**Background**

We sell teaching kit to schools and parents. Our customers ask for a small wooden tracked robot that children from six up program from a phone. It will be used on classroom tables and smooth floors, dropped, poked, and repaired by teachers.

**Goals**

- Drive, light and sound commands arrive over Bluetooth Low Energy.
- Speed of at least 0.3 m/s; turns on the spot on a grippy table (friction up to 1.0).
- A programmed 500 mm straight run ends within 10 mm.
- Passes over the edge of a 2 mm play mat.
- Senses obstacles ahead from 50 mm to 1 m, a line on the floor, and room light even while its own light is on.
- A coloured light on top points in a direction, to the nearest 45°.
- Four hours of mixed play per charge: driving a third of the time, light at half power.

**Constraints**

- 1,000 a year.
- At most 140 mm long, 110 mm wide, 45 mm high and 300 g.
- Power from one 3.7 V rechargeable cell, the type our shipping approval covers. Schools charge with 5 V USB Micro-B leads.
- The body takes a 40 N thumb push anywhere, and the robot still works after a 0.7 m fall from a table.
- No gap at moving parts admits a 5 mm rod. The cell is reached only with a tool. EN 71-1 and EN 62115 apply.
- A teacher can replace cell and tracks with hand tools.
- Making cost of at most €60, with tooling spread over 3,000 robots.
- The maker is a small product workshop with printers, lathe, mill, router, laser and assembly benches. It buys from casting, sheet-metal, turning, plastic and rubber moulding, foam, spring and circuit-board suppliers.

The designer's answer:

## What the table asks of each track

I size the drive at the brief's 300 g. A track can never need more pull than its grip, so with friction 1.0 the worst turn asks 0.30 × 9.81 / 2 = 1.5 N per track. At a pitch radius of 18.5 mm that is 0.027 N m per sprocket.

The other cases are a 40 N thumb anywhere, and a fall worth 0.30 × 9.81 × 0.7 = 2.1 J.

## Main choices

| Choice | Taken | Rejected, and why |
|---|---|---|
| Body | One thin plywood sheet bent round nose and tail | Square box: its corners lie 24 mm from the axle and strike before the 20 mm track. Moulded shell: the largest tool in the product, and not wood |
| Track | One moulded rubber loop | Plastic links: 60 links and their pins per robot at the same pitch |
| Motors | Both at the rear, in line across the body | One end shared with the distance sensor: each needs nearly the full width |
| Distance sensing | Bought ultrasonic module | Optical ranging chip: smaller, but dearer and less sure on black or glossy objects |

## The pitch sets the length

The wheels have a 17.5 mm radius. Adding 2 mm of band and 0.5 mm of rib gives 40 mm of height. The band bends about its middle, so twelve teeth give a pitch of 2π × 18.5 / 12 = 9.69 mm. Thirty cogs put the axles nine pitches apart, 87.2 mm.

The 140 mm limit would allow a tenth pitch. Half the wheelbase would then exceed half the 78.2 mm track gauge by 24% instead of 12%, so turns would slip more, and nothing inside needs the room. Since the tracks slip in any turn, a motion sensor on the main board measures the angle.

The loop is moulded 1.4 mm short between centres. That stretch of 1% tensions it without a tensioner. Two rows of cogs straddle a thin disc on each wheel, which keeps the track from wandering.

## Bending wood round a nose

The shell is 1.2 mm birch plywood. Our laser cuts slots down to 0.7 of the sheet, so the slits are 0.85 mm wide at a pitch of 1.72 mm. A 3 mm sheet would need 2.1 mm slits, wider than the pitch. Thirty-one staggered rows cover each half-round. The face grain runs along the slats, because they bend between their supports when a thumb presses. Half-ring stays behind the slats, one at the nose and two at the tail, shorten those spans.

Sockets need a solid face, so a flat port plate fills a window in the tail.

## Motors too long for the body

A gearmotor with encoder is 29.1 mm from gearbox face to magnet. Two make 58.2 mm, and the walls leave 54 mm. Each gearbox therefore stands 3 mm out through its wall, up to the hollow of its sprocket, in a moulded holder. That leaves 7.8 mm between the magnets.

- **Torque:** rated 0.034 N m against 0.027 needed, peak 0.078. The rated pull is 0.034 / 0.0185 = 1.84 N per track.
- **Speed:** 3 turns/s × 116.2 mm = 0.35 m/s.
- **Measurement:** seven pole pairs, two edges each, through 50:1 give 700 counts a turn, or 0.17 mm of travel.
- **Bearing:** the gearbox bush carries the sprocket alone. The track's load acts 6.1 mm outside the gearbox face.

The sprocket's slit hub is pushed onto the D-shaft by hand, and the flat carries the torque. A loose moulding may slide, but the side plate stops its hub after 1 mm, before the cogs touch the wood. The idler turns on a 5 mm steel shoulder screw, and its hub reaches past the track's middle, so the load stands on the bearing.

## Side plates inside the loops

Covers over the wheels keep fingers out, but they can only be held from inside the track loops. One 3 mm bridge runs through both walls and out to both side plates. A thumb pressing down on a plate's edge gives up to 40 × 20 mm = 800 N mm at the wall. Over 51 × 3² / 6 = 76.5 mm³ that is 10.5 MPa. At most 480 N mm reaches the 17 mm strip behind the lamps' well: 19 MPa. Pressed inward at its round end, the plate itself bends where the backing stops: 40 × 35 / 46 = 30 MPa.

The plates run level from wheel to wheel, 0.5 mm from the band. The bridge enters each by two tenons 9.5 mm wide. A thumb on the 3.5 mm strip above a tenon gives 40 × 9.7 / 4 = 97 N mm, over 5.25 mm³ 18 MPa. One tenon as wide as the bridge would leave a 51 mm strip at 98 MPa.

A backing under each end of the bridge takes two screws and the side plate. The backings also carry the cell's cradle.

## Cell, light and leads

The cell is 52 × 34 × 10 mm, 1,800 mAh. It lies across the body below axle height, in foam. Converters raise 3.7 V to 6 V for the motors and 5 V for sonar and lamps.

Twelve lamps under an opal ring give 30° steps. The light sensor sits in their middle and looks up through a black tube with a foam seal, which keep the lamps' light out.

Every lead ends on the main board in a socket that faces the belly. Of the plugs there, only the two for the motors are alike. No lead crosses a moving joint.

## Materials and processes

| Pieces | Material | Process, and what it asks |
|---|---|---|
| Shell, inlay, centre disc | 1.2 mm birch plywood | Laser; the shell is then bent warm and damp over a form |
| Walls, bridge, side plates, hatch, stays, shelf | 3 mm birch plywood | Laser; tenons get 0.2 mm of play; countersinks are drilled |
| Port plate, sonar carrier | 2 mm birch plywood | Laser |
| Side backings, cross members | 6 mm birch plywood | Laser, with screw holes drilled into the edge; thick enough to hide a 5 mm nut |
| Light ring, diffuser | Acrylic | Laser |
| Tracks | Silicone, 60 Shore A | Pressed in one loop, peeled off its mandrel |
| Sprockets, idlers, motor holders | ABS | Injection moulding; draft of 0.6 to 1° |
| Three boards | FR4 | Etched and machine-placed |
| Pads, light seal | Foam | Die cut |
| Gearmotors, sonar, cell, plugs, screws | Bought | – |

The cost aim decides the split. Fourteen kinds of wooden piece need no tool beyond one bending form, and only four shapes get a single-cavity mould.

## Building and opening it

1. Glue sonar, port plate and light ring into the shell, each in its own window.
2. Glue the bridge between the walls, and the shell round their edges.
3. Fit ring board and main board through the belly, and plug in the front leads.
4. Fit motors, sprockets and idlers from outside.
5. Slide in the cradle, screw on the backings, glue on the side plates and stretch on the tracks.
6. Fit the cell, then the hatch with four screws.

A teacher reaches the cell by those four screws, and pulls a track off over the side plate by hand.

## Against the brief

- **Size:** met; 127 × 100 × 40 mm with the tracks stretched on, against 140 × 110 × 45.
- **Mass:** estimated at 255 g without leads and the boards' small parts; to be weighed.
- **Speed:** met at the motor's rating, 0.35 m/s where 0.3 is asked.
- **Turn on the spot:** 1.84 N against 1.5 N; the 0.3 N left must cover the band's bending loss. To be tested.
- **500 mm run:** resolution is ample; track slip is to be tested.
- **2 mm mat:** met; 2.5 mm under the lowest flanges, 3 mm elsewhere.
- **Bluetooth, sound, obstacle, line and room-light sensing:** provided for; to be tested. The boards' small parts, such as radio, sounder, light and motion sensors, aren't drawn.
- **Light direction:** 30° steps; blur through the diffuser is to be tested.
- **Four hours:** 6.66 Wh / 4 h = 1.67 W. Motors take 2 W / 3 = 0.67 W and lamps 0.48 W, which leaves 0.52 W for logic and losses. To be tested.
- **3.7 V cell, Micro-B charging:** met; that the shipping approval covers this cell is to be checked.
- **40 N thumb:** not shown. Slats span 32 mm between the tail stays; if all nine on one side of the port plate share the thumb, 40 × 32 / 8 over 9 × 0.21 mm³ gives 85 MPa, about all that birch plywood bears. Closer support for them has to be worked out; the model doesn't have it. The side plates' round ends are a weak spot at 30 MPa, safe only along the face grain, which is yet to be fixed for plates and bridge. They, the slats, the deck and the narrow strips above the bridge's tenons are to be tested.
- **0.7 m fall:** to be tested. The idler screw's M4 thread is one place to watch, since the wheel's load acts 8.1 mm outside its washer. The 3 mm drive shaft and its bush are another: a thumb over that wheel already gives 40 × 6.1 = 244 N mm. What they bear must be settled before release.
- **5 mm rod:** not met under force. The widest gap at rest is 1.8 mm, between track and body; the side plates leave 0.5 mm under the band. Rubber yields: with 1 N of tension in the run, a plate with a 27 mm waist would leave 4 mm, and 4 × 1 × 1 / 87 = 0.05 N at mid-span would lift the band the missing 1 mm. Over the level plate it takes 4 × 1 × 4.5 / 87 = 0.21 N, which is still little. Before release a guard for both edges of the band has to be worked out, which clears the mat, lets a track come off and passes the rod test under force; the model doesn't have it.
- **Cell only by tool:** met; four hexagon-socket screws hold the hatch. The rest of EN 71-1 and EN 62115 is to be tested.
- **Cell and track replacement:** met in layout; with only 0.5 mm between side plate and band a track is harder to grip, so the effort of gripping it, pulling it off and stretching one on is to be tested.
- **Cost:** not costed; the sum against €60, tooling included, is due before release. Laser-cut wood, identical left and right pieces, few moulds and bought drive and sonar units serve it.

Two trade-offs remain. Changing the main board means removing tracks, side plates, cradle and motors first. The sonar's carrier is glued in for life, and the module's two screws are hard to reach behind it. Since teachers repair the robot, the buyer has to be asked whether they must manage these two jobs; that stays open.

design.py (build123d, millimetres) builds the pieces and their assembly, and ends with product, the parts list, where each made piece names the folder of its shop programs. Its other words: bodies: what moves as one, the first standing still; joins: how the copies of a body hold; joints: a tree, each at 0 in the pose drawn; holds_by: the pair that keeps a setting, or hand, or load; couples: gears, screws, belts and cables; rolls: how it runs on the floor; cables: drawn only; order: each copy with the way it comes from, and how far; show: about six seconds of the product at work; along: threaded on before the wire is fixed; yearly: how many are made in a year; spec: the ratings, loads, sizes and flows of such a product; turn: leaves its place by turning; drives: what moves each axis; unit: two parts of one bought reducer or screw. Part 1 of 2:

FILE: design.py
"""A tracked coding robot in laser-cut plywood. The nose points to -y, the robot's left is +x."""
from math import cos, degrees, pi, radians, sin, sqrt, tan

from build123d import *


LEFT, RIGHT = 1, -1
SIDES = (LEFT, RIGHT)
BOTH = (1, -1)
ON_BASE = (Align.CENTER, Align.CENTER, Align.MIN)
HANGING = (Align.CENTER, Align.CENTER, Align.MAX)
UPWARD = (Align.CENTER, Align.MIN)
DOWNWARD = (Align.CENTER, Align.MAX)

# Mesh of track and sprockets. The band bends about its middle, so that line sets the pitch, and the pitch sets the wheelbase.
WHEEL_R, TRACK_T, RIB_H = 17.5, 2, 0.5
TEETH, COGS = 12, 30
PITCH_R = WHEEL_R + TRACK_T / 2
PITCH = 2 * pi * PITCH_R / TEETH

# Skeleton
WHEELBASE = round((COGS - TEETH) / 2 * PITCH, 1)
AXLE_Y = WHEELBASE / 2
AXLE_Z = WHEEL_R + TRACK_T + RIB_H
BODY_W = 60
OVERALL_W = 100
PLY = 3  # birch plywood of the frame
THICK, THIN = 6, 2  # birch plywood of the members that take nuts, and of the panels in nose and tail
SKIN = 1.2  # birch aircraft plywood of the shell; thin enough for the laser to cut its slits
SKIN_GRAIN = "X"  # its face plies run across the body, along the hinges' slats
THICK_SLOT = 4.3  # the laser cuts no slot narrower than 0.7 of the thick sheet
PLAY = 0.2  # of a tenon in its mortise
GLUE_LINE = 0.1
LEAD_IN = 0.8
M16_HOLE, M2_HOLE, M25_HOLE = 1.8, 2.2, 2.7
WALL_OUT = BODY_W / 2
WALL_IN = WALL_OUT - PLY
PLATE_IN = OVERALL_W / 2 - PLY

# Shell and its living hinges
NOSE, TAIL = -1, 1
NOSE_R = 17
INNER_R = NOSE_R - SKIN
HINGE_R = NOSE_R - SKIN / 2  # the layer that keeps its length
ROW_ANGLE = 6
ROWS = 90 // ROW_ANGLE  # on each side of the apex: the slits cover the whole bend
SLIT_W = 0.85  # 0.7 of the sheet, the narrowest slot that the laser cuts
SLIT_BRIDGE = 2
SLIT_WEB = 1.1  # between a slit's end and an edge or window
ROW_PITCH = HINGE_R * radians(ROW_ANGLE)
WINDOW_ROWS = 6  # on each side of the apex
WINDOW_REACH = WINDOW_ROWS * ROW_PITCH + SLIT_W / 2
EYE_X, EYE_W, EYE_TOP_W = 13, 17.6, 8.4
HATCH_L = 78
STAY_DEPTH, STAY_LEG, STAY_SEAT = 4, 2.5, 6  # the half rings behind the hinges

# Port plate: a solid panel let into the tail's hinge, for charging socket, switch and charge lamp
PORT_W, PORT_H, PORT_TENON = 32, 18.8, 7
PORT_DEPTH, PORT_WEB = 11.5, 2.5  # from the rear axle to its inside; of a tail stay before it
PORT_X, USB_HOLE, KNOB_HOLE, LAMP_HOLE = 8, (8.6, 3.6), (5, 3), 2

# Light ring
RING_D, RING_BORE = 40, 23
COLLAR_D, COLLAR_BORE, SPOKE_W = 11.6, 8.6, 1.6
BAFFLE_D, SIGHT_D, BAFFLE_L = 6, 4, 5  # the black tube through which the light sensor sees the room, and not the lamps
SEAL_D, SEAL_GAP = 8, 1.3  # foam ring, squeezed by a third between that tube and the ring board
DIFFUSER_D, DIFFUSER_T = 46, 1.5
DECK_Z = AXLE_Z + INNER_R

# Side plates and the bridge that carries them
PLATE_R = 17
BRIDGE_W, SIDE_TENON = 51, 9.5  # two tenons at each end; a single wide one would leave a long, weak strip of side plate above it
BRIDGE_TOP = 33.5  # clears the cogs of the track's upper run
BRIDGE_Z = BRIDGE_TOP - PLY
BRIDGE_Y = (-30, 36)  # between the walls
WELL_D, WELL_SLOT_W = 39, 11
BACKING_W, BACKING_Z = 50, 7
NUT_SEAT = 6  # from a member's edge to a nut's closed slot
SIDE_SCREW_X, SIDE_SCREW_Y = PLATE_IN - THICK / 2, 19  # under the track's upper run
SIDE_SCREWS = [(side * SIDE_SCREW_X, way * SIDE_SCREW_Y) for side in SIDES for way in BOTH]

# Inner frame
HATCH_Z = AXLE_Z - NOSE_R
FLOOR_Z = HATCH_Z + PLY
CROSS_Y, CROSS_TOP = 21.5, 23
EAR_Z, EAR_H = 12, 6
SHELF_W, SHELF_TENON = 40, 16
HATCH_SCREW_X = 15
HATCH_SCREWS = [(sx * HATCH_SCREW_X, sy * CROSS_Y) for sx in BOTH for sy in BOTH]
KEY_Y, KEY_L = -30, 6  # a peg on each wall lets the hatch seat one way round only
FINGER_NOTCH, LEAD_NOTCH_X = (18, 8), 21  # to grip the cell, and to pass its lead
VENT, VENT_PITCH, VENTS, VENT_Z = (8, 2.6), 5, 5, 22  # let sound and warmth out behind the tracks

# Cell, size 103450, in its padded bay. Its protection board lies at one end, and the lead leaves that sideways
CELL, CELL_HEAD = (52, 34, 10), (4.5, 32, 6)
FOAM, FOAM_GAP = 2, 1.5
CELL_PAD, SIDE_PAD, PAD_R = (44, 28), (12, 8), 1.5
CELL_X, CELL_Z = CELL[0] / 2 + FOAM_GAP - WALL_IN, FLOOR_Z + FOAM_GAP  # a pad at its foot leaves its head free
SHELF_Z = CELL_Z + CELL[2]

# Tracks, silicone of 60 Shore A
TRACK_W, TRACK_GAP = 14.6, 1.8
STRETCH = 0.7  # moulded so much short at each end: 1% of stretch, 1 N in each run
TRACK_SPAN = WHEELBASE - 2 * STRETCH
TRACK_X = WALL_OUT + TRACK_GAP + TRACK_W / 2
RIBS, RIB_W, RIB_L, TRACK_EDGE_R = 290, 0.55, 13.2, 0.6
COG_H, COG_ROOT, COG_TIP, COG_SPAN, GROOVE_W = 2.7, 5.8, 3, 12.6, 2

# Sprockets; z = 0 is the middle of the track
BAND_W, DISC_T = 8.2, 1.6
RIM_IN, RIM_OUT = 10.8, 12.9
WHEEL_W, CROWN_H = 13.4, 3.4
DRIVE_CROWN_H = 2.4  # clears the motor holder's flange
TOOTH_W, TOOTH_BEVEL = 3.6, 1.6
LUG_W, LUG_IN, LUG_OUT = 3.4, 11.1, 14
WEB_Z = (-2, -0.4)
HUB_D, BOSS_D = 6.6, 8.6  # of drive sprocket and idler
HUB_GAP = 1  # from the drive hub's end to the side plate, which stops the sprocket before the track's cogs can rub
DRIVE_HUB, AIR_HOLE = (-2.8, PLATE_IN - HUB_GAP - TRACK_X), 1.4
HUB_SLIT = (1.2, 7)  # width, and reach from the axis: the hub springs, so that a thumb puts it on the shaft
DRAFT, CORE_DRAFT, ROOT_R = 1, 0.6, 0.4
PRESS = 0.03  # of the D-bore; the flat carries the torque, and the side plate keeps the sprocket captive
IDLER_PLAY, END_PLAY, MOUTH = 0.1, 0.3, 0.3

# Idler's axle: a shoulder screw that clamps the wall between a large washer (ISO 7093 M4) and a flanged nut
SHOULDER_D, SHOULDER_L, BOLT_THREAD, BOLT_THREAD_L, BOLT_HEAD = 5, 12, 4, 6, (9, 2.5)
WASHER_D, WASHER_BORE, WASHER_T = 12, 4.3, 1

# N20 gearmotor with its encoder; z = 0 is the gearbox face
MOTOR_X = 33
MOTOR_W, MOTOR_H, GEARBOX_L, CAN_L = 12, 10, 9, 15
SHAFT_D, SHAFT_FLAT, SHAFT_L, FLAT_L = 3, 2.5, 9, 8
BUSH_D, BUSH_L, MOTOR_HOLES, MOTOR_THREAD_L = 4, 0.7, 9, 2.2
MOTOR_TAIL = -GEARBOX_L - CAN_L
ENCODER_DROP, ENCODER_FOOT, ENCODER_PLUG_L = 8, 10, 6.5
RATIO = 50

# Motor holder; z = 0 is the wall's outer face
CUP_WALL, CUP_FACE, CUP_R, SPIGOT_L = 1.3, 1.2, 1.5, 5
FLANGE_D, FLANGE_T = 29, 2
CUP = (MOTOR_W + PLAY + 2 * CUP_WALL, MOTOR_H + PLAY + 2 * CUP_WALL)
HOLDER_SCREWS = [(way * 11.3, 0) for way in BOTH]

# HC-SR04 sonar module; z = 0 is its board's front
CAN_D, CAN_H, CAN_BORE, CAN_DEPTH, CONE_D = 16, 12, 13, 7.5, 8.5
LINER_T, LINER_FLOOR, MESH_SUNK, MESH_PITCH, MESH_WIRE = 0.25, 0.5, 0.3, 0.9, 0.1
SONAR_Y = -AXLE_Y - NOSE_R + CAN_H
SONAR_BOARD = (45, 20, 1.6)
SONAR_SCREWS = [(20.5, 8.25), (-20.5, -8.25)]
CRYSTAL, CRYSTAL_RISE = (11, 4.5, 3.5), 7.1  # on the board's front
SONAR_PAD_DROP, SONAR_PAD_PITCH = 8.5, 2.54  # the lead is soldered into the header's four holes
SONAR_SPACER = 4  # keeps the crystal and the solder joints off the carrier
CARRIER_DEPTH = NOSE_R - CAN_H + SONAR_SPACER  # from the front axle to the carrier's back
CARRIER_H, CARRIER_TENON = 22.4, 9

# Boards, each in its own frame with the parts on +z; main and line board hang parts down
PCB_T, RING_PCB_T = 1.6, 1
MAIN_W, MAIN_Y, MAIN_SPACER = 46, (-33, AXLE_Y + PORT_DEPTH - 0.3), 3
MAIN_TONGUE = (PORT_W - 1.2, 3)  # reaches between the tail stays
MAIN_SCREWS = [(sx * 19.5, y) for sx in BOTH for y in (-15, 30)]
MAIN_Z = BRIDGE_Z - MAIN_SPACER
RING_PCB_D, RING_TAB, RING_EAR = 40, (10, 26), 6
RING_SCREWS = [(23.5, 0), (-23.5, 0)]
LINE_Y, LINE_X, LINE_W, LINE_SPACER = -30.5, (-26, 17.5), 10, 4
LINE_SENSOR_X, LINE_WINDOW = 6, 8
LINE_SCREWS = [(14, 0), (-14, 0)]
LINE_Z = FLOOR_Z + LINE_SPACER + PCB_T

# Sockets, as the origins of their footprints. Those of the main board all face the hatch, and only the motors' are alike
SH_DEPTH, SH_T, SH_MOUTH, SH_OFFSET = 4.25, 2.9, 2.575, 0.45  # JST SH, 1 mm pitch
GH_BODY, GH_GRIP, GH_PITCH, GH_OFFSET = (8.25, 4.25, 4.05), 3.2, 1.25, 0.375  # JST GH, 4 ways
XH_BODY, XH_GRIP, XH_PITCH, XH_OFFSET = (9.9, 5.75, 7), 2.8, 2.5, -0.525  # JST XH, 3 ways
PLUG_GRIP, PLUG_IN, PLUG_TIGHT = 2, 3, 0.04
REAR_ROW_Y, FRONT_ROW_Y = 30, MAIN_Y[0] + 3.4
CELL_SOCKET = (0, REAR_ROW_Y)
MOTOR_SOCKETS = {side: (-side * 11.5, REAR_ROW_Y) for side in SIDES}
SONAR_SOCKET, LAMP_SOCKET, LINE_SOCKET = (4.5, FRONT_ROW_Y), (-5, FRONT_ROW_Y), (-14.5, FRONT_ROW_Y)
RING_PCB_SOCKET = (0, 3.4 - RING_TAB[1])
LINE_PCB_SOCKET = (-21.5, 3.4 - LINE_W / 2)
USB_BODY, USB_MOUTH = (7.5, 5.55, 2.45), 3.95
SWITCH_BODY, KNOB_W, KNOB_L, SWITCH_THROW = (8.6, 4.4, 4.7), 2, 4, 2
SWITCH_PITCH, SWITCH_LUGS, LUG_HOLE = 2, 8.2, 1.5
USB_AT, SWITCH_AT = (PORT_X, MAIN_Y[1] - 2.65), (-PORT_X, MAIN_Y[1] - 2.3)

# Fasteners by thread, as (across, high)
PAN = {1.6: (3.2, 1.3), 2: (4, 1.6)}
SUNK_HEAD = {2: 4.48, 2.5: 5.6}
FRAME_THREAD, FRAME_NUT = 2.5, (5, 4)
BUSH_HOLE = {1.6: 3, 2: 3.4, 4: 5.5}
BUSH_FLANGE = {1.6: (4.2, 0.5), 2: (5.5, 0.5), 4: (12, 1)}  # lies on the far side of the wood from the screw
NUT_BARREL = PLY - 0.5  # a flanged nut ends short of the face, so that its screw clamps the wood
KNURL = 0.08  # a threaded bush's knurl is 0.4 larger than its hole and cuts into the wood; it is drawn smooth and this much larger


# ---------------------------------------------------------------- shell

def tips(outline, axis=Axis.X):
    """The corners at both ends of a flat piece, which lead its tenons in."""
    corners = outline.vertices().group_by(axis)
    return corners[0] + corners[-1]


def eye_half(along):
    """Half the width of a sonar opening, so far along the hinge from its apex: its sides are arcs in the flat sheet."""
    bulge = (EYE_W - EYE_TOP_W) / 2
    radius = (WINDOW_REACH**2 + bulge**2) / (2 * bulge)
    return EYE_W / 2 - radius + sqrt(radius**2 - along**2)


def port_half(along):
    return PORT_W / 2


HINGES = {NOSE: ((-EYE_X, EYE_X), eye_half), TAIL: ((0,), port_half)}  # the windows' middles and widths


def slits(end):
    """(row, from x, to x) of each slit. Odd rows are bridged in the middle; even rows run out at the edges."""
    windows, half = HINGES[end]
    edge, found = BODY_W / 2, []
    for row in range(-ROWS, ROWS + 1):
        middles, keep, reach = (-BODY_W / 4, BODY_W / 4), SLIT_BRIDGE / 2, edge + 1
        if row % 2:
            middles, reach = (0,), edge - SLIT_WEB
        elif abs(row) <= WINDOW_ROWS:
            middles, keep = windows, half(max(abs(row) * ROW_PITCH - SLIT_W / 2, 0)) + SLIT_WEB
        ends = [-reach, *(x + way * keep for x in middles for way in (-1, 1)), reach]
        found += [(row, x0, x1) for x0, x1 in zip(ends[::2], ends[1::2])]
    return found


def window_section(end, x, depth):
    """A window's outline on a plane at that depth before the axle; its walls point at the axle, square to the sheet."""
    half = HINGES[end][1]
    steps = [WINDOW_REACH * k / 4 for k in range(-4, 5)]
    with BuildSketch(Plane.XZ.offset(-end * (AXLE_Y + depth))) as section:
        with BuildLine():
            right, left = ([(x + way * half(s), depth * tan(s / HINGE_R)) for s in steps] for way in BOTH)
            for flank in (right, left):
                Spline(flank)
            Line(right[0], left[0])
            Line(right[-1], left[-1])
        make_face()
    return section.sketch


def make_shell():
    """One sheet: belly lip, nose, deck, tail, belly lip. The origin lies midway between the axles."""
    windows = [[window_section(end, x, depth) for depth in (11, NOSE_R + 1)] for end in HINGES for x in HINGES[end][0]]
    with BuildPart() as shell:
        with BuildSketch(Plane.YZ):
            SlotCenterToCenter(WHEELBASE, 2 * NOSE_R)
            SlotCenterToCenter(WHEELBASE, 2 * INNER_R, mode=Mode.SUBTRACT)
            Rectangle(HATCH_L, 2 * NOSE_R, align=DOWNWARD, mode=Mode.SUBTRACT)
        extrude(amount=BODY_W / 2, both=True)
        Cylinder(RING_D / 2 + PLAY, 2 * NOSE_R, align=ON_BASE, mode=Mode.SUBTRACT)
        for sections in windows:
            loft(sections, ruled=True, mode=Mode.SUBTRACT)
        for end in HINGES:
            by_length = {}
            for row, x0, x1 in slits(end):
                outward = Vector(0, end * cos(radians(row * ROW_ANGLE)), sin(radians(row * ROW_ANGLE)))
                middle = Vector((x0 + x1) / 2, end * AXLE_Y, 0) + outward * HINGE_R
                by_length.setdefault(round(x1 - x0, 3), []).append(Plane(middle, x_dir=(1, 0, 0), z_dir=outward))
            for length, places in by_length.items():
                with Locations(*places):
                    Box(length, SLIT_W, 2 * SKIN, mode=Mode.SUBTRACT)
    return shell.part


def half_ring():
    """Lies behind a hinge, and takes a finger's push off the slats. x points out of the body, from the axle."""
    with BuildSketch() as ring:
        for radius, mode in ((INNER_R, Mode.ADD), (INNER_R - STAY_DEPTH, Mode.SUBTRACT)):
            with Locations((-STAY_LEG, 0)):
                SlotCenterToCenter(2 * STAY_LEG, 2 * radius, mode=mode)
        with Locations((-STAY_LEG, 0)):
            Rectangle(2 * NOSE_R, 2 * NOSE_R, align=(Align.MAX, Align.CENTER), mode=Mode.SUBTRACT)
    return ring.sketch


def make_stay():
    """In the middle of the nose: halved with the sonar carrier, and relieved for the sonar's crystal."""
    ring = half_ring()
    with BuildPart() as stay:
        with BuildSketch():
            add(ring)
            Rectangle(2 * (CARRIER_DEPTH + THIN), 2 * STAY_SEAT, mode=Mode.SUBTRACT)
            Rectangle(2 * CARRIER_DEPTH, 2 * CRYSTAL_RISE + CRYSTAL[1] + 1, mode=Mode.SUBTRACT)
        extrude(amount=PLY)
    return stay.part


def make_tail_stay():
    """One on each side of the tail's window: the slats' ends are glued on it, and its mortise takes the port plate."""
    ring = half_ring()
    with BuildPart() as stay:
        with BuildSketch():
            Circle(INNER_R - STAY_DEPTH / 2)
            Rectangle(2 * (PORT_DEPTH - PORT_WEB), 2 * NOSE_R, mode=Mode.SUBTRACT)
            Rectangle(NOSE_R, 2 * NOSE_R, align=(Align.MAX, Align.CENTER), mode=Mode.SUBTRACT)
            add(ring)
            with Locations((PORT_DEPTH + THIN / 2, 0)):
                Rectangle(THIN + PLAY, PORT_TENON + PLAY, mode=Mode.SUBTRACT)
        extrude(amount=PLY)
    return stay.part


def make_port_plate():
    """Fills the tail's window and shuts the main board in. The knob stands 1.6 proud of it; the socket's mouth lies 1 under its face."""
    board = MAIN_Z - PCB_T - AXLE_Z
    with BuildPart() as plate:
        with BuildSketch() as outline:
            Rectangle(PORT_W, PORT_H)
            Rectangle(PORT_W + 2 * PLY, PORT_TENON)
            chamfer(tips(outline), LEAD_IN)
            with Locations((USB_AT[0], board - USB_BODY[2] / 2)):
                RectangleRounded(*USB_HOLE, 0.8, mode=Mode.SUBTRACT)
            with Locations((SWITCH_AT[0], board - SWITCH_BODY[2] / 2)):
                RectangleRounded(*KNOB_HOLE, 0.5, mode=Mode.SUBTRACT)
            with Locations((0, board - LAMP_HOLE / 2)):
                Circle(LAMP_HOLE / 2, mode=Mode.SUBTRACT)
        extrude(amount=THIN)
    return plate.part


def collar_and_spoke(grow=0):
    """The white collar round the centre disc, and the spoke that ties it to the ring."""
    with BuildSketch() as shape:
        Circle(COLLAR_D / 2 + grow)
        with Locations(((COLLAR_D - SPOKE_W) / 2, 0)):
            Rectangle(SPOKE_W + 2 * grow, RING_BORE / 2 + 1, align=UPWARD)
    return shape.sketch


def make_light_ring():
    middle = collar_and_spoke()
    with BuildPart() as ring:
        with BuildSketch():
            Circle(RING_D / 2)
            Circle(RING_BORE / 2, mode=Mode.SUBTRACT)
            add(middle)
            Circle(COLLAR_BORE / 2, mode=Mode.SUBTRACT)
        extrude(amount=SKIN)
    return ring.part


def make_inlay():
    middle = collar_and_spoke(PLAY / 2)
    with BuildPart() as inlay:
        with BuildSketch():
            Circle((RING_BORE - PLAY) / 2)
            add(middle, mode=Mode.SUBTRACT)
        extrude(amount=SKIN)
    return inlay.part


def disc(outside, bore, thickness):
    with BuildPart() as flat:
        with BuildSketch():
            Circle(outside / 2)
            Circle(bore / 2, mode=Mode.SUBTRACT)
        extrude(amount=thickness)
    return flat.part


def make_centre_disc():
    return disc(COLLAR_BORE - PLAY, BAFFLE_D + PLAY, SKIN)


def make_diffuser():
    """Glued under the deck; ring, inlay and centre disc lie on it, and the light baffle centres it on them."""
    return disc(DIFFUSER_D, BAFFLE_D + PLAY, DIFFUSER_T)


def make_light_seal():
    return disc(SEAL_D, SIGHT_D, FOAM)


# ---------------------------------------------------------------- plywood frame

def nut_seat():
    """What a thick member loses for a screw that comes into its edge along +y: a drilled hole, and the nut's closed slot at its end."""
    with BuildPart() as seat:
        with BuildSketch(Plane.XZ), Locations((0, THICK / 2)):
            Circle(M25_HOLE / 2)
        extrude(amount=-NUT_SEAT)
        with Locations((0, NUT_SEAT)):
            Box(FRAME_NUT[0] + PLAY, THICK_SLOT, THICK, align=(Align.CENTER, Align.MIN, Align.MIN))
    return seat.part


def make_wall():
    """Drawn from the side: x runs aft, y up from the axles."""
    with BuildPart() as wall:
        with BuildSketch():
            SlotCenterToCenter(WHEELBASE, 2 * (INNER_R - GLUE_LINE))
            with Locations((0, FLOOR_Z - AXLE_Z)):
                Rectangle(HATCH_L, PLY, align=DOWNWARD, mode=Mode.SUBTRACT)
                with Locations((KEY_Y, 0)):
                    Rectangle(KEY_L, PLY - SKIN, align=DOWNWARD)
                # the cradle's ears slide up these slots
                with GridLocations(2 * CROSS_Y, 0, 2, 1):
                    Rectangle(THICK + PLAY, EAR_Z + EAR_H + PLAY - FLOOR_Z, align=UPWARD, mode=Mode.SUBTRACT)
                    Trapezoid(THICK + PLAY + 2 * LEAD_IN, LEAD_IN, 45, align=UPWARD, mode=Mode.SUBTRACT)
            with Locations((0, BRIDGE_TOP - AXLE_Z)):
                Rectangle(BRIDGE_W + PLAY, PLY + PLAY, align=DOWNWARD, mode=Mode.SUBTRACT)
            with Locations((-AXLE_Y - CARRIER_DEPTH - THIN / 2, 0)):
                Rectangle(THIN + PLAY, CARRIER_TENON + PLAY, mode=Mode.SUBTRACT)
            with Locations((0, VENT_Z - AXLE_Z)), GridLocations(VENT_PITCH, 0, VENTS, 1):
                SlotOverall(*VENT, rotation=90, mode=Mode.SUBTRACT)
            with Locations((-AXLE_Y, 0)):
                Circle(BUSH_HOLE[BOLT_THREAD] / 2, mode=Mode.SUBTRACT)
            # the motor goes in from outside, encoder first
            width, top = CUP[0] + PLAY, (CUP[1] + PLAY) / 2
            with Locations((AXLE_Y, top)):
                RectangleRounded(width, top + ENCODER_FOOT + LEAD_IN, CUP_R, align=DOWNWARD, mode=Mode.SUBTRACT)
            with Locations((AXLE_Y, 0)), Locations(*HOLDER_SCREWS):
                Circle(BUSH_HOLE[2] / 2, mode=Mode.SUBTRACT)
        extrude(amount=PLY)
    return wall.part


def make_cross_member():
    """Its ears pass through the walls and the track loops, and rest in the side backings; y is the height above the floor."""
    seat = nut_seat()
    with BuildPart() as member:
        with BuildSketch() as outline:
            with Locations((0, FLOOR_Z)):
                Rectangle(2 * LEAD_NOTCH_X, CROSS_TOP - FLOOR_Z, align=UPWARD)
            with Locations((0, EAR_Z)):
                Rectangle(2 * (WALL_IN - PLAY), CROSS_TOP - EAR_Z, align=UPWARD)
                Rectangle(2 * (PLATE_IN - PLAY), EAR_H, align=UPWARD)
            chamfer(tips(outline) + outline.vertices().group_by(Axis.Y)[-1], LEAD_IN)
            with Locations((0, FLOOR_Z)):
                RectangleRounded(FINGER_NOTCH[0], 2 * FINGER_NOTCH[1], 3, mode=Mode.SUBTRACT)
            with Locations((0, SHELF_Z + PLY)):
                Rectangle(SHELF_TENON + PLAY, THICK_SLOT, align=DOWNWARD, mode=Mode.SUBTRACT)
        extrude(amount=THICK)
        with Locations((0, FLOOR_Z)), GridLocations(2 * HATCH_SCREW_X, 0, 2, 1):
            add(seat, mode=Mode.SUBTRACT)
    return member.part


def make_cell_shelf():
    with BuildPart() as shelf:
        with BuildSketch() as outline:
            Rectangle(SHELF_W, 2 * CROSS_Y - THICK)
            Rectangle(SHELF_TENON, 2 * CROSS_Y + THICK)
            chamfer(tips(outline, Axis.Y), LEAD_IN)
        extrude(amount=PLY)
    return shelf.part


def make_bridge():
    """Runs through both walls into the side plates, carries two boards, and shields the lamps' well."""
    with BuildPart() as bridge:
        with BuildSketch() as outline:
            Rectangle(OVERALL_W, BRIDGE_W)
            with GridLocations(OVERALL_W, 0, 2, 1):
                Rectangle(2 * (PLY + PLAY), BRIDGE_W - 2 * SIDE_TENON, mode=Mode.SUBTRACT)
            chamfer(tips(outline), LEAD_IN)
            with Locations((0, BRIDGE_Y[0])):
                Rectangle(2 * WALL_IN, BRIDGE_Y[1] - BRIDGE_Y[0], align=UPWARD)
            Circle(WELL_D / 2, mode=Mode.SUBTRACT)
            Rectangle(WELL_SLOT_W, -BRIDGE_Y[0], align=DOWNWARD, mode=Mode.SUBTRACT)
            with Locations(*MAIN_SCREWS, *RING_SCREWS):
                Circle(BUSH_HOLE[2] / 2, mode=Mode.SUBTRACT)
        extrude(amount=PLY)
        with Locations(*[(x, y, PLY) for x, y in SIDE_SCREWS]):
            CounterSinkHole(M25_HOLE / 2, SUNK_HEAD[FRAME_THREAD] / 2, counter_sink_angle=90)
    return bridge.part


def make_sonar_carrier():
    with BuildPart() as carrier:
        with BuildSketch() as outline:
            Rectangle(2 * WALL_IN, CARRIER_H)
            Rectangle(BODY_W, CARRIER_TENON)
            chamfer(tips(outline), LEAD_IN)
            with GridLocations(2 * EYE_X, 0, 2, 1):
                Circle((CAN_D + PLAY) / 2, mode=Mode.SUBTRACT)
            with Locations(*SONAR_SCREWS):
                Circle(BUSH_HOLE[1.6] / 2, mode=Mode.SUBTRACT)
            with PolarLocations(STAY_SEAT - PLAY / 2, 2, start_angle=90):
                Rectangle(CARRIER_H / 2, PLY + PLAY, align=(Align.MIN, Align.CENTER), mode=Mode.SUBTRACT)
        extrude(amount=THIN)
    return carrier.part


def make_side_plate():
    """Follows the track's band all the way round, with two mortises for the bridge."""
    with BuildPart() as plate:
        with BuildSketch():
            SlotCenterToCenter(WHEELBASE, 2 * PLATE_R)
            with Locations((0, BRIDGE_TOP - AXLE_Z)), GridLocations(BRIDGE_W - SIDE_TENON, 0, 2, 1):
                Rectangle(SIDE_TENON + PLAY, PLY + PLAY, align=DOWNWARD, mode=Mode.SUBTRACT)
        extrude(amount=PLY)
    return plate.part


def make_side_backing():
    """Screwed up to the bridge, with the side plate glued on it; the notches in its ends carry the cradle by the ears."""
    seat = nut_seat()
    with BuildPart() as backing:
        with BuildSketch():
            with Locations((0, BACKING_Z - AXLE_Z)):
                RectangleRounded(BACKING_W, BRIDGE_Z - BACKING_Z, 1, align=UPWARD)
            with Locations((0, EAR_Z - AXLE_Z)), GridLocations(2 * CROSS_Y + THICK, 0, 2, 1):
                Rectangle(2 * THICK + PLAY, EAR_H + PLAY, align=UPWARD, mode=Mode.SUBTRACT)
        extrude(amount=THICK)
        with Locations(*[Pos(way * SIDE_SCREW_Y, BRIDGE_Z - AXLE_Z) * Rot(Z=180) for way in BOTH]):
            add(seat, mode=Mode.SUBTRACT)
    return backing.part


def make_hatch():
    """The belly, with the line sensors' windows, and notches for the walls' pegs. z = 0 is its outside."""
    with BuildPart() as hatch:
        with BuildSketch():
            RectangleRounded(BODY_W, HATCH_L - 2 * PLAY, 1)
            with Locations((0, KEY_Y)), GridLocations(BODY_W, 0, 2, 1):
                Rectangle(2 * (PLY + PLAY), KEY_L + 2 * PLAY, mode=Mode.SUBTRACT)
            with Locations((0, LINE_Y)):
                with GridLocations(2 * LINE_SENSOR_X, 0, 2, 1):
                    RectangleRounded(LINE_WINDOW, LINE_WINDOW, 0.5, mode=Mode.SUBTRACT)
                with Locations(*LINE_SCREWS):
                    Circle(BUSH_HOLE[2] / 2, mode=Mode.SUBTRACT)
        extrude(amount=PLY)
        with Locations(Plane.XY.rotated((180, 0, 0))), Locations(*HATCH_SCREWS):
            CounterSinkHole(M25_HOLE / 2, SUNK_HEAD[FRAME_THREAD] / 2, counter_sink_angle=90)
    return hatch.part


def pad(size):
    with BuildPart() as foam:
        with BuildSketch():
            RectangleRounded(*size, PAD_R)
        extrude(amount=FOAM)
    return foam.part


def make_cell_pad():
    return pad(CELL_PAD)


def make_side_pad():
    return pad(SIDE_PAD)


# ---------------------------------------------------------------- running gear

def round_the_track(radius, count):
    """Places on the track's oval, at one pitch along the band's middle from its tip on, each with its y pointing outward."""
    bend = pi * PITCH_R
    runs = [(0.5 * bend + (bend + TRACK_SPAN) * 2 * k / count) % (bend + TRACK_SPAN) for k in range(count // 2)]
    half = [Pos(-TRACK_SPAN / 2, 0) * Rot(Z=degrees(min(s, bend) / PITCH_R)) * Pos(min(bend - s, 0), radius) for s in runs]
    return half + [Rot(Z=180) * place for place in half]


def make_track():
    """Ribbed outside; inside, two rows of cogs straddle the sprockets' guide discs."""
    # The loop is moulded in the oval in which it runs, not round
    back = WHEEL_R + TRACK_T
    with BuildPart() as track:
        with BuildSketch():
            SlotCenterToCenter(TRACK_SPAN, 2 * back)
            SlotCenterToCenter(TRACK_SPAN, 2 * WHEEL_R, mode=Mode.SUBTRACT)
        extrude(amount=TRACK_W / 2, both=True)
        fillet(track.edges().group_by(Axis.Z)[0] + track.edges().group_by(Axis.Z)[-1], TRACK_EDGE_R)
        with Locations(*round_the_track(back, RIBS)):
            Box(RIB_W, 2 * RIB_H, RIB_L)
        with BuildSketch(mode=Mode.PRIVATE) as cog:
            Polygon((-COG_ROOT / 2, 0.5), (-COG_ROOT / 2, 0), (-COG_TIP / 2, -COG_H),
                    (COG_TIP / 2, -COG_H), (COG_ROOT / 2, 0), (COG_ROOT / 2, 0.5), align=None)
            fillet(cog.vertices().group_by(Axis.Y)[0], 1.2)
        for start in (GROOVE_W / 2, -COG_SPAN / 2):
            with BuildSketch(Plane.XY.offset(start)):
                with Locations(*round_the_track(WHEEL_R, COGS)):
                    add(cog.sketch)
            extrude(amount=(COG_SPAN - GROOVE_W) / 2)
    return track.part


def sprocket(hub_from, hub_to, hub_d, crown):
    """Hub, web, rim and guide disc; teeth on both faces of the disc, and a crown of lugs toward the body."""
    lean = tan(radians(DRAFT))
    band, face, top = BAND_W / 2, DISC_T / 2, WHEEL_W - CROWN_H - BAND_W / 2
    low, high = WEB_Z
    inner_hub = [(hub_d / 2 - lean * (low - hub_from), hub_from), (hub_d / 2, low)]
    roots = [(hub_d / 2, low), (RIM_IN, low), (RIM_OUT, -face), (RIM_OUT, face), (RIM_IN, high), (hub_d / 2, high)]
    with BuildPart() as wheel:
        with BuildSketch(Plane.XZ) as section:
            Polygon((0, hub_from), *inner_hub, (RIM_IN, low), (RIM_IN + lean * (band + low), -band),
                    (RIM_OUT - lean * (band - face), -band), (RIM_OUT, -face), (WHEEL_R, -face),
                    (WHEEL_R, face), (RIM_OUT, face), (RIM_OUT - lean * (top - face), top),
                    (RIM_IN + lean * (top - high), top), (RIM_IN, high),
                    (hub_d / 2, high), (hub_d / 2 - lean * (hub_to - high), hub_to), (0, hub_to), align=None)
            fillet([section.vertices().sort_by_distance(root)[0] for root in roots], ROOT_R)
        revolve(axis=Axis.Z)
        for way in BOTH:
            with BuildSketch(Plane.XY.offset(way * face)):
                with PolarLocations((WHEEL_R - 0.05 + RIM_IN + 0.4) / 2, TEETH, start_angle=180 / TEETH):
                    SlotOverall(WHEEL_R - 0.05 - RIM_IN - 0.4, TOOTH_W)
            extrude(amount=way * (band - face), taper=DRAFT)
        with BuildSketch(Plane.XZ):
            for way in BOTH:
                corners = [(WHEEL_R, way * (band - TOOTH_BEVEL)), (WHEEL_R, way * band), (WHEEL_R - TOOTH_BEVEL, way * band)]
                Polygon(*corners[::way], align=None)
        revolve(axis=Axis.Z, mode=Mode.SUBTRACT)
        with BuildSketch(Plane.XY.offset(-band)):
            with PolarLocations((LUG_IN + LUG_OUT) / 2, TEETH, start_angle=180 / TEETH):
                Rectangle(LUG_OUT - LUG_IN, LUG_W)
        extrude(amount=-crown, taper=DRAFT)
    return wheel.part


def d_section(across, over_flat):
    with BuildSketch() as section:
        Circle(across / 2)
        with Locations((0, over_flat - across / 2)):
            Rectangle(across, across, align=UPWARD, mode=Mode.SUBTRACT)
    return section.sketch


SHAFT_END = MOTOR_X + BUSH_L + SHAFT_L - TRACK_X


def make_drive_sprocket():
    """It is pushed on, with 100 N at most, until the shaft meets the bottom of the bore; the slit lies opposite the flat."""
    blank = sprocket(*DRIVE_HUB, HUB_D, DRIVE_CROWN_H)
    bore = d_section(SHAFT_D - PRESS, SHAFT_FLAT - PRESS).moved(Pos(Z=SHAFT_END))
    with BuildPart() as wheel:
        add(blank)
        extrude(bore, amount=-WHEEL_W, mode=Mode.SUBTRACT)
        Hole(AIR_HOLE / 2)
        with BuildSketch(Plane.XY.offset(DRIVE_HUB[0])):
            Rectangle(*HUB_SLIT, align=DOWNWARD)
        extrude(amount=DRIVE_HUB[1] - DRIVE_HUB[0], taper=CORE_DRAFT, mode=Mode.SUBTRACT)
        with Locations((0, 0, DRIVE_HUB[0])):
            Cone(SHAFT_D / 2 + 0.3, SHAFT_D / 2 - 0.2, 0.5, align=ON_BASE, mode=Mode.SUBTRACT)
    return wheel.part


SHOULDER_X = WALL_OUT + WASHER_T
IDLER_HUB = (SHOULDER_X + END_PLAY / 2 - TRACK_X, SHOULDER_X + SHOULDER_L - END_PLAY / 2 - TRACK_X)


def make_idler():
    """Its bore reaches past the middle of the track, so that the load stands on the bearing."""
    blank, bore = sprocket(*IDLER_HUB, BOSS_D, CROWN_H), (SHOULDER_D + IDLER_PLAY) / 2
    with BuildPart() as wheel:
        add(blank)
        with BuildSketch(Plane.XY.offset(IDLER_HUB[1])):
            Circle(bore)
        extrude(amount=-SHOULDER_L, taper=-CORE_DRAFT, mode=Mode.SUBTRACT)
        with Locations((0, 0, IDLER_HUB[1])):
            Cone(bore, bore + MOUTH, MOUTH, align=HANGING, mode=Mode.SUBTRACT)
    return wheel.part


SEAT_Z = MOTOR_X - WALL_OUT


def make_motor_holder():
    """A cup that shuts in the open gear train, with a flange that is screwed to the outside of the wall."""
    with BuildPart() as holder:
        with BuildSketch():
            Circle(FLANGE_D / 2)
        extrude(amount=FLANGE_T, taper=DRAFT)
        for length in (SEAT_Z + CUP_FACE, -SPIGOT_L):
            with BuildSketch():
                RectangleRounded(*CUP, CUP_R)
            extrude(amount=length, taper=CORE_DRAFT)
        fillet(holder.faces().filter_by(Plane.XY).sort_by(Axis.Z)[-2].inner_wires()[0].edges(), ROOT_R)
        with BuildSketch(Plane.XY.offset(SEAT_Z)):
            RectangleRounded(MOTOR_W + PLAY, MOTOR_H + PLAY, 0.5)
        extrude(amount=-SEAT_Z - SPIGOT_L, taper=-CORE_DRAFT, mode=Mode.SUBTRACT)
        Hole((BUSH_D + PLAY / 2) / 2)
        with GridLocations(MOTOR_HOLES, 0, 2, 1):
            Hole(M16_HOLE / 2)
        with Locations(*[(x, y, FLANGE_T) for x, y in HOLDER_SCREWS]):
            CounterSinkHole(M2_HOLE / 2, SUNK_HEAD[2] / 2, counter_sink_angle=90)
    return holder.part


# ---------------------------------------------------------------- bare boards

def make_main_board():
    shoulder = MAIN_Y[1] - MAIN_TONGUE[1]
    with BuildPart() as board:
        with BuildSketch() as outline:
            with Locations((0, MAIN_Y[0])):
                Rectangle(MAIN_W, shoulder - MAIN_Y[0], align=UPWARD)
            with Locations((0, shoulder)):
                Rectangle(*MAIN_TONGUE, align=UPWARD)
            fillet(outline.vertices(), 1)
            with Locations(*MAIN_SCREWS):
                Circle(M2_HOLE / 2, mode=Mode.SUBTRACT)
            with Locations(SWITCH_AT), GridLocations(SWITCH_LUGS, 0, 2, 1):
                Circle(LUG_HOLE / 2, mode=Mode.SUBTRACT)
        extrude(amount=PCB_T)
    return board.part


def make_ring_board():
    with BuildPart() as board:
        with BuildSketch() as outline:
            Circle(RING_PCB_D / 2)
            Rectangle(*RING_TAB, align=DOWNWARD)
            SlotCenterToCenter(2 * RING_SCREWS[0][0], RING_EAR)
            fillet([v for v in outline.vertices() if abs(Vector(v).length - RING_PCB_D / 2) < 0.01 and abs(v.Y) > 1], 1)
            with Locations(*RING_SCREWS):
                Circle(M2_HOLE / 2, mode=Mode.SUBTRACT)
        extrude(amount=RING_PCB_T)
    return board.part


def make_line_board():
    with BuildPart() as board:
        with BuildSketch():
            with Locations((sum(LINE_X) / 2, 0)):
                RectangleRounded(LINE_X[1] - LINE_X[0], LINE_W, 1)
            with Locations(*LINE_SCREWS):
                Circle(M2_HOLE / 2, mode=Mode.SUBTRACT)
        extrude(amount=PCB_T)
    return board.part


# ---------------------------------------------------------------- bought units

ROTOR_D, STUB_L = 1, 4


def make_gearbox():
    with BuildPart() as gearbox:
        with BuildSketch():
            RectangleRounded(MOTOR_W, MOTOR_H, 0.5)
        extrude(amount=-GEARBOX_L)
        # the open sides between the three plates
        with Locations(*[(0, way * MOTOR_H / 2, z) for way in BOTH for z in (-3.6, -6.9)]):
            Box(MOTOR_W - 4, 2, 2.4, mode=Mode.SUBTRACT)
        Cylinder(BUSH_D / 2, BUSH_L, align=ON_BASE)
        Hole(ROTOR_D / 2 + 0.03)
        with Locations((0, 0, -STUB_L)):
            Cylinder(SHAFT_D / 2 + 0.02, STUB_L + BUSH_L, align=ON_BASE, mode=Mode.SUBTRACT)
        with GridLocations(MOTOR_HOLES, 0, 2, 1):
            Cylinder(0.8, MOTOR_THREAD_L, align=HANGING, mode=Mode.SUBTRACT)
    return gearbox.part


def make_motor():
    with BuildPart() as motor:
        with BuildSketch(Plane.XY.offset(-GEARBOX_L)):
            Circle(MOTOR_W / 2)
            Rectangle(MOTOR_W, MOTOR_H, mode=Mode.INTERSECT)
            Circle(ROTOR_D / 2 + 0.03, mode=Mode.SUBTRACT)
        extrude(amount=-CAN_L)
    return motor.part


def make_output_shaft():
    flat = d_section(SHAFT_D, SHAFT_FLAT).moved(Pos(Z=BUSH_L + SHAFT_L - FLAT_L))
    with BuildPart() as shaft:
        with BuildSketch(Plane.XY.offset(0.05 - STUB_L)):
            Circle(SHAFT_D / 2)
        extrude(amount=STUB_L - 0.05 + flat.center().Z)
        extrude(flat, amount=FLAT_L)
        chamfer(shaft.edges().group_by(Axis.Z)[-1], 0.3)
    return shaft.part


def make_rotor():
    """The armature's shaft, with the encoder's magnet of seven pole pairs."""
    magnet_z = MOTOR_TAIL - PCB_T - 1.5
    with BuildPart() as rotor:
        with Locations((0, 0, magnet_z)):
            Cylinder(ROTOR_D / 2, -magnet_z - STUB_L - 0.5, align=ON_BASE)
            Cylinder(4.5, 2, align=HANGING)
    return rotor.part


def make_encoder():
    """Board with two Hall sensors, and its six-way socket under the motor."""
    # The lead's plug is drawn in one with the socket
    with BuildPart() as encoder:
        with BuildSketch(Plane.XY.offset(MOTOR_TAIL)):
            with Locations((0, MOTOR_H / 2)):
                RectangleRounded(MOTOR_W, MOTOR_H / 2 + ENCODER_FOOT, 1, align=DOWNWARD)
            Circle(ROTOR_D, mode=Mode.SUBTRACT)
        extrude(amount=-PCB_T)
        with Locations((0, 0, MOTOR_TAIL - PCB_T)), PolarLocations(3.3, 2, start_angle=-135, angular_range=180):
            Box(1.4, 2.9, 1, align=HANGING)
        with Locations((0, -ENCODER_DROP, MOTOR_TAIL)):
            Box(10.5, 3.5, ENCODER_PLUG_L - PLUG_GRIP, align=ON_BASE)
            Box(9.5, 2.6, ENCODER_PLUG_L, align=ON_BASE)
    return encoder.part


def make_sonar_board():
    """Three chips behind; in front, the crystal and the four solder joints of the lead."""
    length, width, thick = SONAR_BOARD
    with BuildPart() as board:
        with BuildSketch():
            RectangleRounded(length, width, 0.5)
            with Locations(*[(sx * SONAR_SCREWS[0][0], sy * SONAR_SCREWS[0][1]) for sx in BOTH for sy in BOTH]):
                Circle(M16_HOLE / 2, mode=Mode.SUBTRACT)
        extrude(amount=-thick)
        with Locations((0, 1, -thick)), GridLocations(EYE_X, 0, 3, 1):
            Box(4, 9, 1.6, align=HANGING)
        with BuildSketch(), Locations((0, CRYSTAL_RISE)):
            SlotOverall(*CRYSTAL[:2])
        extrude(amount=CRYSTAL[2])
        with Locations((0, -SONAR_PAD_DROP)), GridLocations(SONAR_PAD_PITCH, 0, 4, 1):
            Cone(0.9, 0.3, 1.5, align=ON_BASE)
    return board.part


def make_sonar_can():
    with BuildPart() as can:
        Cylinder(CAN_D / 2, CAN_H, align=ON_BASE)
        fillet(can.edges().group_by(Axis.Z)[-1], 0.5)
        with Locations((0, 0, CAN_H)):
            Cylinder(CAN_BORE / 2, CAN_DEPTH + LINER_FLOOR, align=HANGING, mode=Mode.SUBTRACT)
    return can.part


def make_sonar_liner():
    with BuildPart() as liner:
        with Locations((0, 0, CAN_H - CAN_DEPTH - LINER_FLOOR)):
            Cylinder(CAN_BORE / 2, CAN_DEPTH + LINER_FLOOR - MESH_SUNK, align=ON_BASE)
        with Locations((0, 0, CAN_H - CAN_DEPTH)):
            Cylinder(CAN_BORE / 2 - LINER_T, CAN_DEPTH, align=ON_BASE, mode=Mode.SUBTRACT)
    return liner.part


def make_sonar_mesh():
    """The wire gauze in the can's mouth."""
    count = round(CAN_BORE / MESH_PITCH)
    with BuildPart() as mesh:
        with BuildSketch(Plane.XY.offset(CAN_H - MESH_SUNK)):
            Circle(CAN_BORE)
            Circle(CAN_BORE / 2 - LINER_T, mode=Mode.SUBTRACT)
            with GridLocations(MESH_PITCH, 0, count, 1):
                Rectangle(MESH_WIRE, CAN_D)
            with GridLocations(0, MESH_PITCH, 1, count):
                Rectangle(CAN_D, MESH_WIRE)
            Circle(CAN_BORE / 2, mode=Mode.INTERSECT)
        extrude(amount=MESH_WIRE)
    return mesh.part


def make_sonar_cone():
    """The resonator at the bottom of the can."""
    floor = CAN_H - CAN_DEPTH
    with BuildPart() as cone:
        with Locations((0, 0, floor)):
            Cylinder(CONE_D / 2, 2, align=ON_BASE)
        with Locations((0, 0, floor + 2)):
            Cone(0.8, CONE_D / 2 - 1, 1, align=HANGING, mode=Mode.SUBTRACT)
    return cone.part


def make_cell():
    with BuildPart() as cell:
        with Locations((-CELL_HEAD[0] / 2, 0)):
            Box(CELL[0] - CELL_HEAD[0], *CELL[1:], align=ON_BASE)
        fillet(cell.edges().filter_by(Axis.X), 1.5)
        with Locations(((CELL[0] - CELL_HEAD[0]) / 2, 0)):
            Box(*CELL_HEAD, align=ON_BASE)
    return cell.part


def tongue(width, thick, tight=0):
    """A plug's section, with the rib that keys it."""
    # Plugs and sockets have their catalogue's outer sizes; their contacts and friction ribs are left out
    with BuildSketch() as section:
        Rectangle(width - 1.2 + tight, thick - 1.3)
        Rectangle(1, thick / 2 - 0.3, align=UPWARD)
    return section.sketch


def make_socket(width, thick, depth):
    pocket = tongue(width, thick).moved(Pos(Z=depth))
    with BuildPart() as socket:
        Box(width, thick, depth, align=ON_BASE)
        extrude(pocket, amount=-PLUG_IN, mode=Mode.SUBTRACT)
    return socket.part


def make_plug(width, thick, depth, grip=PLUG_GRIP):
    nose = tongue(width, thick, PLUG_TIGHT).moved(Pos(Z=depth))
    with BuildPart() as plug:
        with Locations((0, 0, depth)):
            Box(width, thick - 0.2, grip, align=ON_BASE)
        extrude(nose, amount=-PLUG_IN)
    return plug.part


def sh(ways):
    return ways + 2, SH_T, SH_DEPTH


def make_usb_socket():
    """USB 2.0 Micro-B receptacle: a mouth of 6.9 x 1.85 toward +y."""
    with BuildPart() as usb:
        with BuildSketch(Plane.XZ.offset(-USB_MOUTH)):
            RectangleRounded(USB_BODY[0], USB_BODY[2], 0.5, align=UPWARD)
        extrude(amount=USB_BODY[1])
        with BuildSketch(Plane.XZ.offset(-USB_MOUTH)):
            Polygon((-3.45, 2.15), (-3.45, 1.05), (-2.7, 0.3), (2.7, 0.3), (3.45, 1.05), (3.45, 2.15), align=None)
            with Locations((0, 1.55)):
                Rectangle(5, 0.6, mode=Mode.SUBTRACT)
        extrude(amount=3.5, mode=Mode.SUBTRACT)
    return usb.part


def make_switch():
    with BuildPart() as switch:
        Box(*SWITCH_BODY, align=ON_BASE)
        with Locations((0, SWITCH_BODY[1] / 2, SWITCH_BODY[2] / 2)):
            Box(KNOB_W + SWITCH_THROW, SWITCH_BODY[1], KNOB_W + 0.06, mode=Mode.SUBTRACT)
    return switch.part


def make_switch_knob():
    with BuildPart() as knob:
        with Locations((0, 0.03, SWITCH_BODY[2] / 2)):
            Box(KNOB_W, SWITCH_BODY[1] / 2 + KNOB_L - 0.03, KNOB_W, align=(Align.CENTER, Align.MIN, Align.CENTER))
    return knob.part


def cross_recess(top, across):
    with BuildPart() as recess:
        with Locations((0, 0, top)):
            Box(across, across / 4, across * 0.4, align=HANGING)
            Box(across / 4, across, across * 0.4, align=HANGING)
    return recess.part


def make_pan_screw(thread, length):
    across, high = PAN[thread]
    recess = cross_recess(high, across * 0.55)
    with BuildPart() as screw:
        Cylinder(across / 2, high, align=ON_BASE)
        fillet(screw.edges().group_by(Axis.Z)[-1], high / 2)
        Cylinder(thread / 2, length, align=HANGING)
        add(recess, mode=Mode.SUBTRACT)
    return screw.part


def make_sunk_screw(thread, length):
    with BuildPart() as screw:
        Cone(thread / 2, SUNK_HEAD[thread] / 2, (SUNK_HEAD[thread] - thread) / 2, align=HANGING)
        Cylinder(thread / 2, length, align=HANGING)
        with BuildSketch():
            RegularPolygon(0.3 * thread, 6, major_radius=False)
        extrude(amount=-0.45 * thread, mode=Mode.SUBTRACT)
    return screw.part


def make_nut():
    flats, high = FRAME_NUT
    with BuildPart() as nut:
        with BuildSketch():
            RegularPolygon(flats / 2, 6, major_radius=False)
        extrude(amount=high)
        Hole(FRAME_THREAD / 2)
    return nut.part


def make_shoulder_bolt():
    with BuildPart() as bolt:
        Cylinder(BOLT_HEAD[0] / 2, BOLT_HEAD[1], align=ON_BASE)
        chamfer(bolt.edges().group_by(Axis.Z)[-1], 0.3)
        Cylinder(SHOULDER_D / 2, SHOULDER_L, align=HANGING)
        Cylinder(BOLT_THREAD / 2, SHOULDER_L + BOLT_THREAD_L, align=HANGING)
        chamfer(bolt.edges().group_by(Axis.Z)[0], 0.4)
        with BuildSketch(Plane.XY.offset(BOLT_HEAD[1])):
            RegularPolygon(1.5, 6, major_radius=False)
        extrude(amount=-2, mode=Mode.SUBTRACT)
    return bolt.part


def make_bush(thread, length=NUT_BARREL):
    """Pressed in until its flange seats. One that is longer than the wood is thick is a stand-off."""
    across, high = BUSH_FLANGE[thread]
    with BuildPart() as bush:
        Cylinder((BUSH_HOLE[thread] + KNURL) / 2, length, align=HANGING)
        chamfer(bush.edges().group_by(Axis.Z)[0], 0.15)
        Cylinder(across / 2, high, align=ON_BASE)
        Hole(thread / 2)
    return bush.part


# ---------------------------------------------------------------- places

def outward(side, x, y=0, z=AXLE_Z):
    """z points out of that side of the robot, x aft."""
    return Location(Plane((side * x, y, z), x_dir=(0, 1, 0), z_dir=(side, 0, 0)))


def inward(side, x, y=0, z=AXLE_Z):
    return outward(side, x, y, z) * Rot(X=180)


def upright(side, inner, thickness=PLY):
    """A plywood plate along that side, with its inner face so far from the middle."""
    return outward(LEFT, inner if side == LEFT else -inner - thickness)


def facing(end, y, z=0):
    """z points toward that end of the robot, y up."""
    return Location(Plane((0, y, z), x_dir=(-end, 0, 0), z_dir=(0, end, 0)))


def behind_hinge(end, x):
    """A stay with its middle at x."""
    return Location(Plane((x - end * PLY / 2, end * AXLE_Y, AXLE_Z), x_dir=(0, end, 0), z_dir=(end, 0, 0)))


def lying(at, thick):
    """A side-entry socket on a board, its mouth toward -y."""
    return Pos(at[0], at[1] - SH_MOUTH + SH_DEPTH, thick + SH_T / 2) * Rot(X=90)


def standing(at, offset, turn=0):
    """A top-entry socket on the main board, its mouth toward the hatch."""
    return MAIN * Pos(*at, PCB_T) * Rot(Z=turn) * Pos(0, offset)


FLIP = Rot(Y=180)
MAIN = Pos(0, 0, MAIN_Z) * FLIP
RING = Pos(0, 0, BRIDGE_Z - RING_PCB_T)
LINE = Pos(0, LINE_Y, LINE_Z) * FLIP
SONAR = facing(NOSE, SONAR_Y, AXLE_Z)
CANS = [SONAR * Pos(side * EYE_X, 0) for side in SIDES]

MOTORS = [Location(Plane((side * MOTOR_X, AXLE_Y, AXLE_Z), x_dir=(0, side, 0), z_dir=(side, 0, 0))) for side in SIDES]
CELL_PORT = standing(CELL_SOCKET, XH_OFFSET)
MOTOR_PORTS = [standing(MOTOR_SOCKETS[side], SH_OFFSET) for side in SIDES]
SONAR_PORT = standing(SONAR_SOCKET, GH_OFFSET, 180)
LINE_PORTS = [standing(LINE_SOCKET, SH_OFFSET), LINE * lying(LINE_PCB_SOCKET, PCB_T)]
RING_PORTS = [standing(LAMP_SOCKET, SH_OFFSET, 180), RING * lying(RING_PCB_SOCKET, RING_PCB_T)]
SWITCH = MAIN * Pos(*SWITCH_AT, PCB_T)
PAD_Y, PAD_Z = CROSS_Y - (THICK + FOAM) / 2, CELL_Z + CELL[2] / 2
SIDE_PADS = [facing(NOSE, way * PAD_Y + FOAM / 2, PAD_Z) * Pos(side * HATCH_SCREW_X, 0) for way in BOTH for side in SIDES]
SIDE_PADS += [inward(RIGHT, WALL_IN, 0, PAD_Z)]

if __name__ == "__main__":
    wall, cross_member, side_plate, side_backing, side_pad = make_wall(), make_cross_member(), make_side_plate(), make_side_backing(), make_side_pad()
    track, drive_sprocket, idler, motor_holder = make_track(), make_drive_sprocket(), make_idler(), make_motor_holder()
    gearbox, motor, output_shaft, rotor, encoder = make_gearbox(), make_motor(), make_output_shaft(), make_rotor(), make_encoder()
    can, liner, cone, mesh = make_sonar_can(), make_sonar_liner(), make_sonar_cone(), make_sonar_mesh()
    socket, plug = ({ways: make(*sh(ways)) for ways in (4, 5, 6)} for make in (make_socket, make_plug))
    motor_screw, sonar_screw = make_pan_screw(1.6, 3), make_pan_screw(1.6, 4)
    ring_screw, board_screw = make_pan_screw(2, 4), make_pan_screw(2, 6)
    holder_screw, frame_screw = make_sunk_screw(2, 6), make_sunk_screw(FRAME_THREAD, 12)
    nut, shoulder_bolt, washer, tail_stay = make_nut(), make_shoulder_bolt(), disc(WASHER_D, WASHER_BORE, WASHER_T), make_tail_stay()
    sonar_bush, bush, t_nut = make_bush(1.6, THIN + SONAR_SPACER), make_bush(2), make_bush(BOLT_THREAD)
    main_spacer, line_spacer = make_bush(2, PLY + MAIN_SPACER), make_bush(2, PLY + LINE_SPACER)
    assembly = Compound(children=[
        Pos(0, 0, AXLE_Z) * make_shell(),  # Shell-1
        behind_hinge(NOSE, 0) * make_stay(),  # Stay-1
        *[behind_hinge(TAIL, side * (PORT_W + PLY) / 2) * tail_stay for side in SIDES],  # Tail stay
        facing(TAIL, AXLE_Y + PORT_DEPTH, AXLE_Z) * make_port_plate(),  # Port plate-1
        Pos(0, 0, DECK_Z) * make_light_ring(),  # Light ring-1
        Pos(0, 0, DECK_Z) * make_inlay(),  # Inlay-1
        Pos(0, 0, DECK_Z) * make_centre_disc(),  # Centre disc-1
        Pos(0, 0, DECK_Z - DIFFUSER_T) * make_diffuser(),  # Diffuser-1
        Pos(0, 0, BRIDGE_Z + SEAL_GAP) * disc(BAFFLE_D, SIGHT_D, BAFFLE_L),  # Light baffle-1
        Pos(0, 0, BRIDGE_Z) * make_light_seal(),  # Light seal-1
        *[upright(side, WALL_IN) * wall for side in SIDES],  # Wall
        *[upright(side, PLATE_IN) * side_plate for side in SIDES],  # Side plate
        *[upright(side, PLATE_IN - THICK, THICK) * side_backing for side in SIDES],  # Side backing
        *[Pos(*at, BRIDGE_TOP) * frame_screw for at in SIDE_SCREWS],  # Side screw
        *[Pos(*at, BRIDGE_Z - NUT_SEAT) * FLIP * nut for at in SIDE_SCREWS],  # Side nut
        *[facing(NOSE, way * CROSS_Y + THICK / 2) * cross_member for way in BOTH],  # Cross member
        Pos(0, 0, SHELF_Z) * make_cell_shelf(),  # Cell shelf-1
        Pos(0, 0, BRIDGE_Z) * make_bridge(),  # Bridge-1
        SONAR * Pos(Z=SONAR_SPACER) * make_sonar_carrier(),  # Sonar carrier-1
        Pos(0, 0, HATCH_Z) * make_hatch(),  # Hatch-1
        *[Pos(x, y, HATCH_Z) * FLIP * frame_screw for x, y in HATCH_SCREWS],  # Hatch screw
        *[Pos(x, y, FLOOR_Z + NUT_SEAT) * Rot(Z=30) * nut for x, y in HATCH_SCREWS],  # Hatch nut
        *[outward(side, TRACK_X) * track for side in SIDES],  # Track
        *[place * Pos(Z=TRACK_X - MOTOR_X) * drive_sprocket for place in MOTORS],  # Drive sprocket
        *[outward(side, TRACK_X, -AXLE_Y) * idler for side in SIDES],  # Idler
        *[outward(side, SHOULDER_X + SHOULDER_L, -AXLE_Y) * shoulder_bolt for side in SIDES],  # Shoulder bolt
        *[outward(side, WALL_OUT, -AXLE_Y) * washer for side in SIDES],  # Washer
        *[inward(side, WALL_IN, -AXLE_Y) * t_nut for side in SIDES],  # Idler nut
        *[outward(side, WALL_OUT, AXLE_Y) * motor_holder for side in SIDES],  # Motor holder
        *[outward(side, WALL_OUT + FLANGE_T, AXLE_Y) * Pos(at) * holder_screw for side in SIDES for at in HOLDER_SCREWS],  # Holder screw
        *[inward(side, WALL_IN, AXLE_Y) * Pos(at) * bush for side in SIDES for at in HOLDER_SCREWS],  # Bush
        *[place * gearbox for place in MOTORS],  # Gearbox
        *[place * motor for place in MOTORS],  # Motor
        *[place * output_shaft for place in MOTORS],  # Output shaft
        *[place * rotor for place in MOTORS],  # Rotor
        *[place * encoder for place in MOTORS],  # Encoder
        *[place * Pos(way * MOTOR_HOLES / 2, 0, CUP_FACE) * motor_screw for place in MOTORS for way in BOTH],  # Motor screw
        SONAR * make_sonar_board(),  # Sonar board-1
        *[place * can for place in CANS],  # Sonar can
        *[place * liner for place in CANS],  # Sonar liner
        *[place * cone for place in CANS],  # Sonar cone
        *[place * Rot(Z=45) * mesh for place in CANS],  # Sonar mesh
        *[SONAR * Pos(*at, -SONAR_BOARD[2]) * FLIP * sonar_screw for at in SONAR_SCREWS],  # Sonar screw
        *[SONAR * Pos(*at, SONAR_SPACER + THIN) * sonar_bush for at in SONAR_SCREWS],  # Sonar bush
        MAIN * make_main_board(),  # Main board-1
        *[Pos(*at, BRIDGE_TOP) * main_spacer for at in MAIN_SCREWS],  # Main spacer
        *[Pos(*at, MAIN_Z - PCB_T) * FLIP * board_screw for at in MAIN_SCREWS],  # Main screw
        *[Pos(*at, BRIDGE_TOP) * bush for at in RING_SCREWS],  # Bush
        RING * make_ring_board(),  # Ring board-1
        *[RING * Pos(at) * FLIP * ring_screw for at in RING_SCREWS],  # Ring screw
        LINE * make_line_board(),  # Line board-1
        *[Pos(x, LINE_Y + y, HATCH_Z) * FLIP * line_spacer for x, y in LINE_SCREWS],  # Line spacer
        *[Pos(x, LINE_Y + y, LINE_Z) * board_screw for x, y in LINE_SCREWS],  # Line screw
        MAIN * Pos(*USB_AT, PCB_T) * make_usb_socket(),  # Charging socket-1
        SWITCH * make_switch(),  # Switch-1
        SWITCH * Pos(-SWITCH_THROW / 2, 0) * make_switch_knob(),  # Switch knob-1
        CELL_PORT * make_socket(*XH_BODY),  # Cell socket-1
        CELL_PORT * make_plug(*XH_BODY, XH_GRIP),  # Cell plug-1
        *[place * socket[6] for place in MOTOR_PORTS],  # Motor socket
        *[place * plug[6] for place in MOTOR_PORTS],  # Motor plug
        SONAR_PORT * make_socket(*GH_BODY),  # Sonar socket-1
        SONAR_PORT * make_plug(*GH_BODY, GH_GRIP),  # Sonar plug-1
        LINE_PORTS[0] * socket[4],  # Line socket-1
        LINE_PORTS[1] * socket[4],  # Sensor socket-1
        *[place * plug[4] for place in LINE_PORTS],  # Sensor plug
        RING_PORTS[0] * socket[5],  # Lamp socket-1
        RING_PORTS[1] * socket[5],  # Ring socket-1
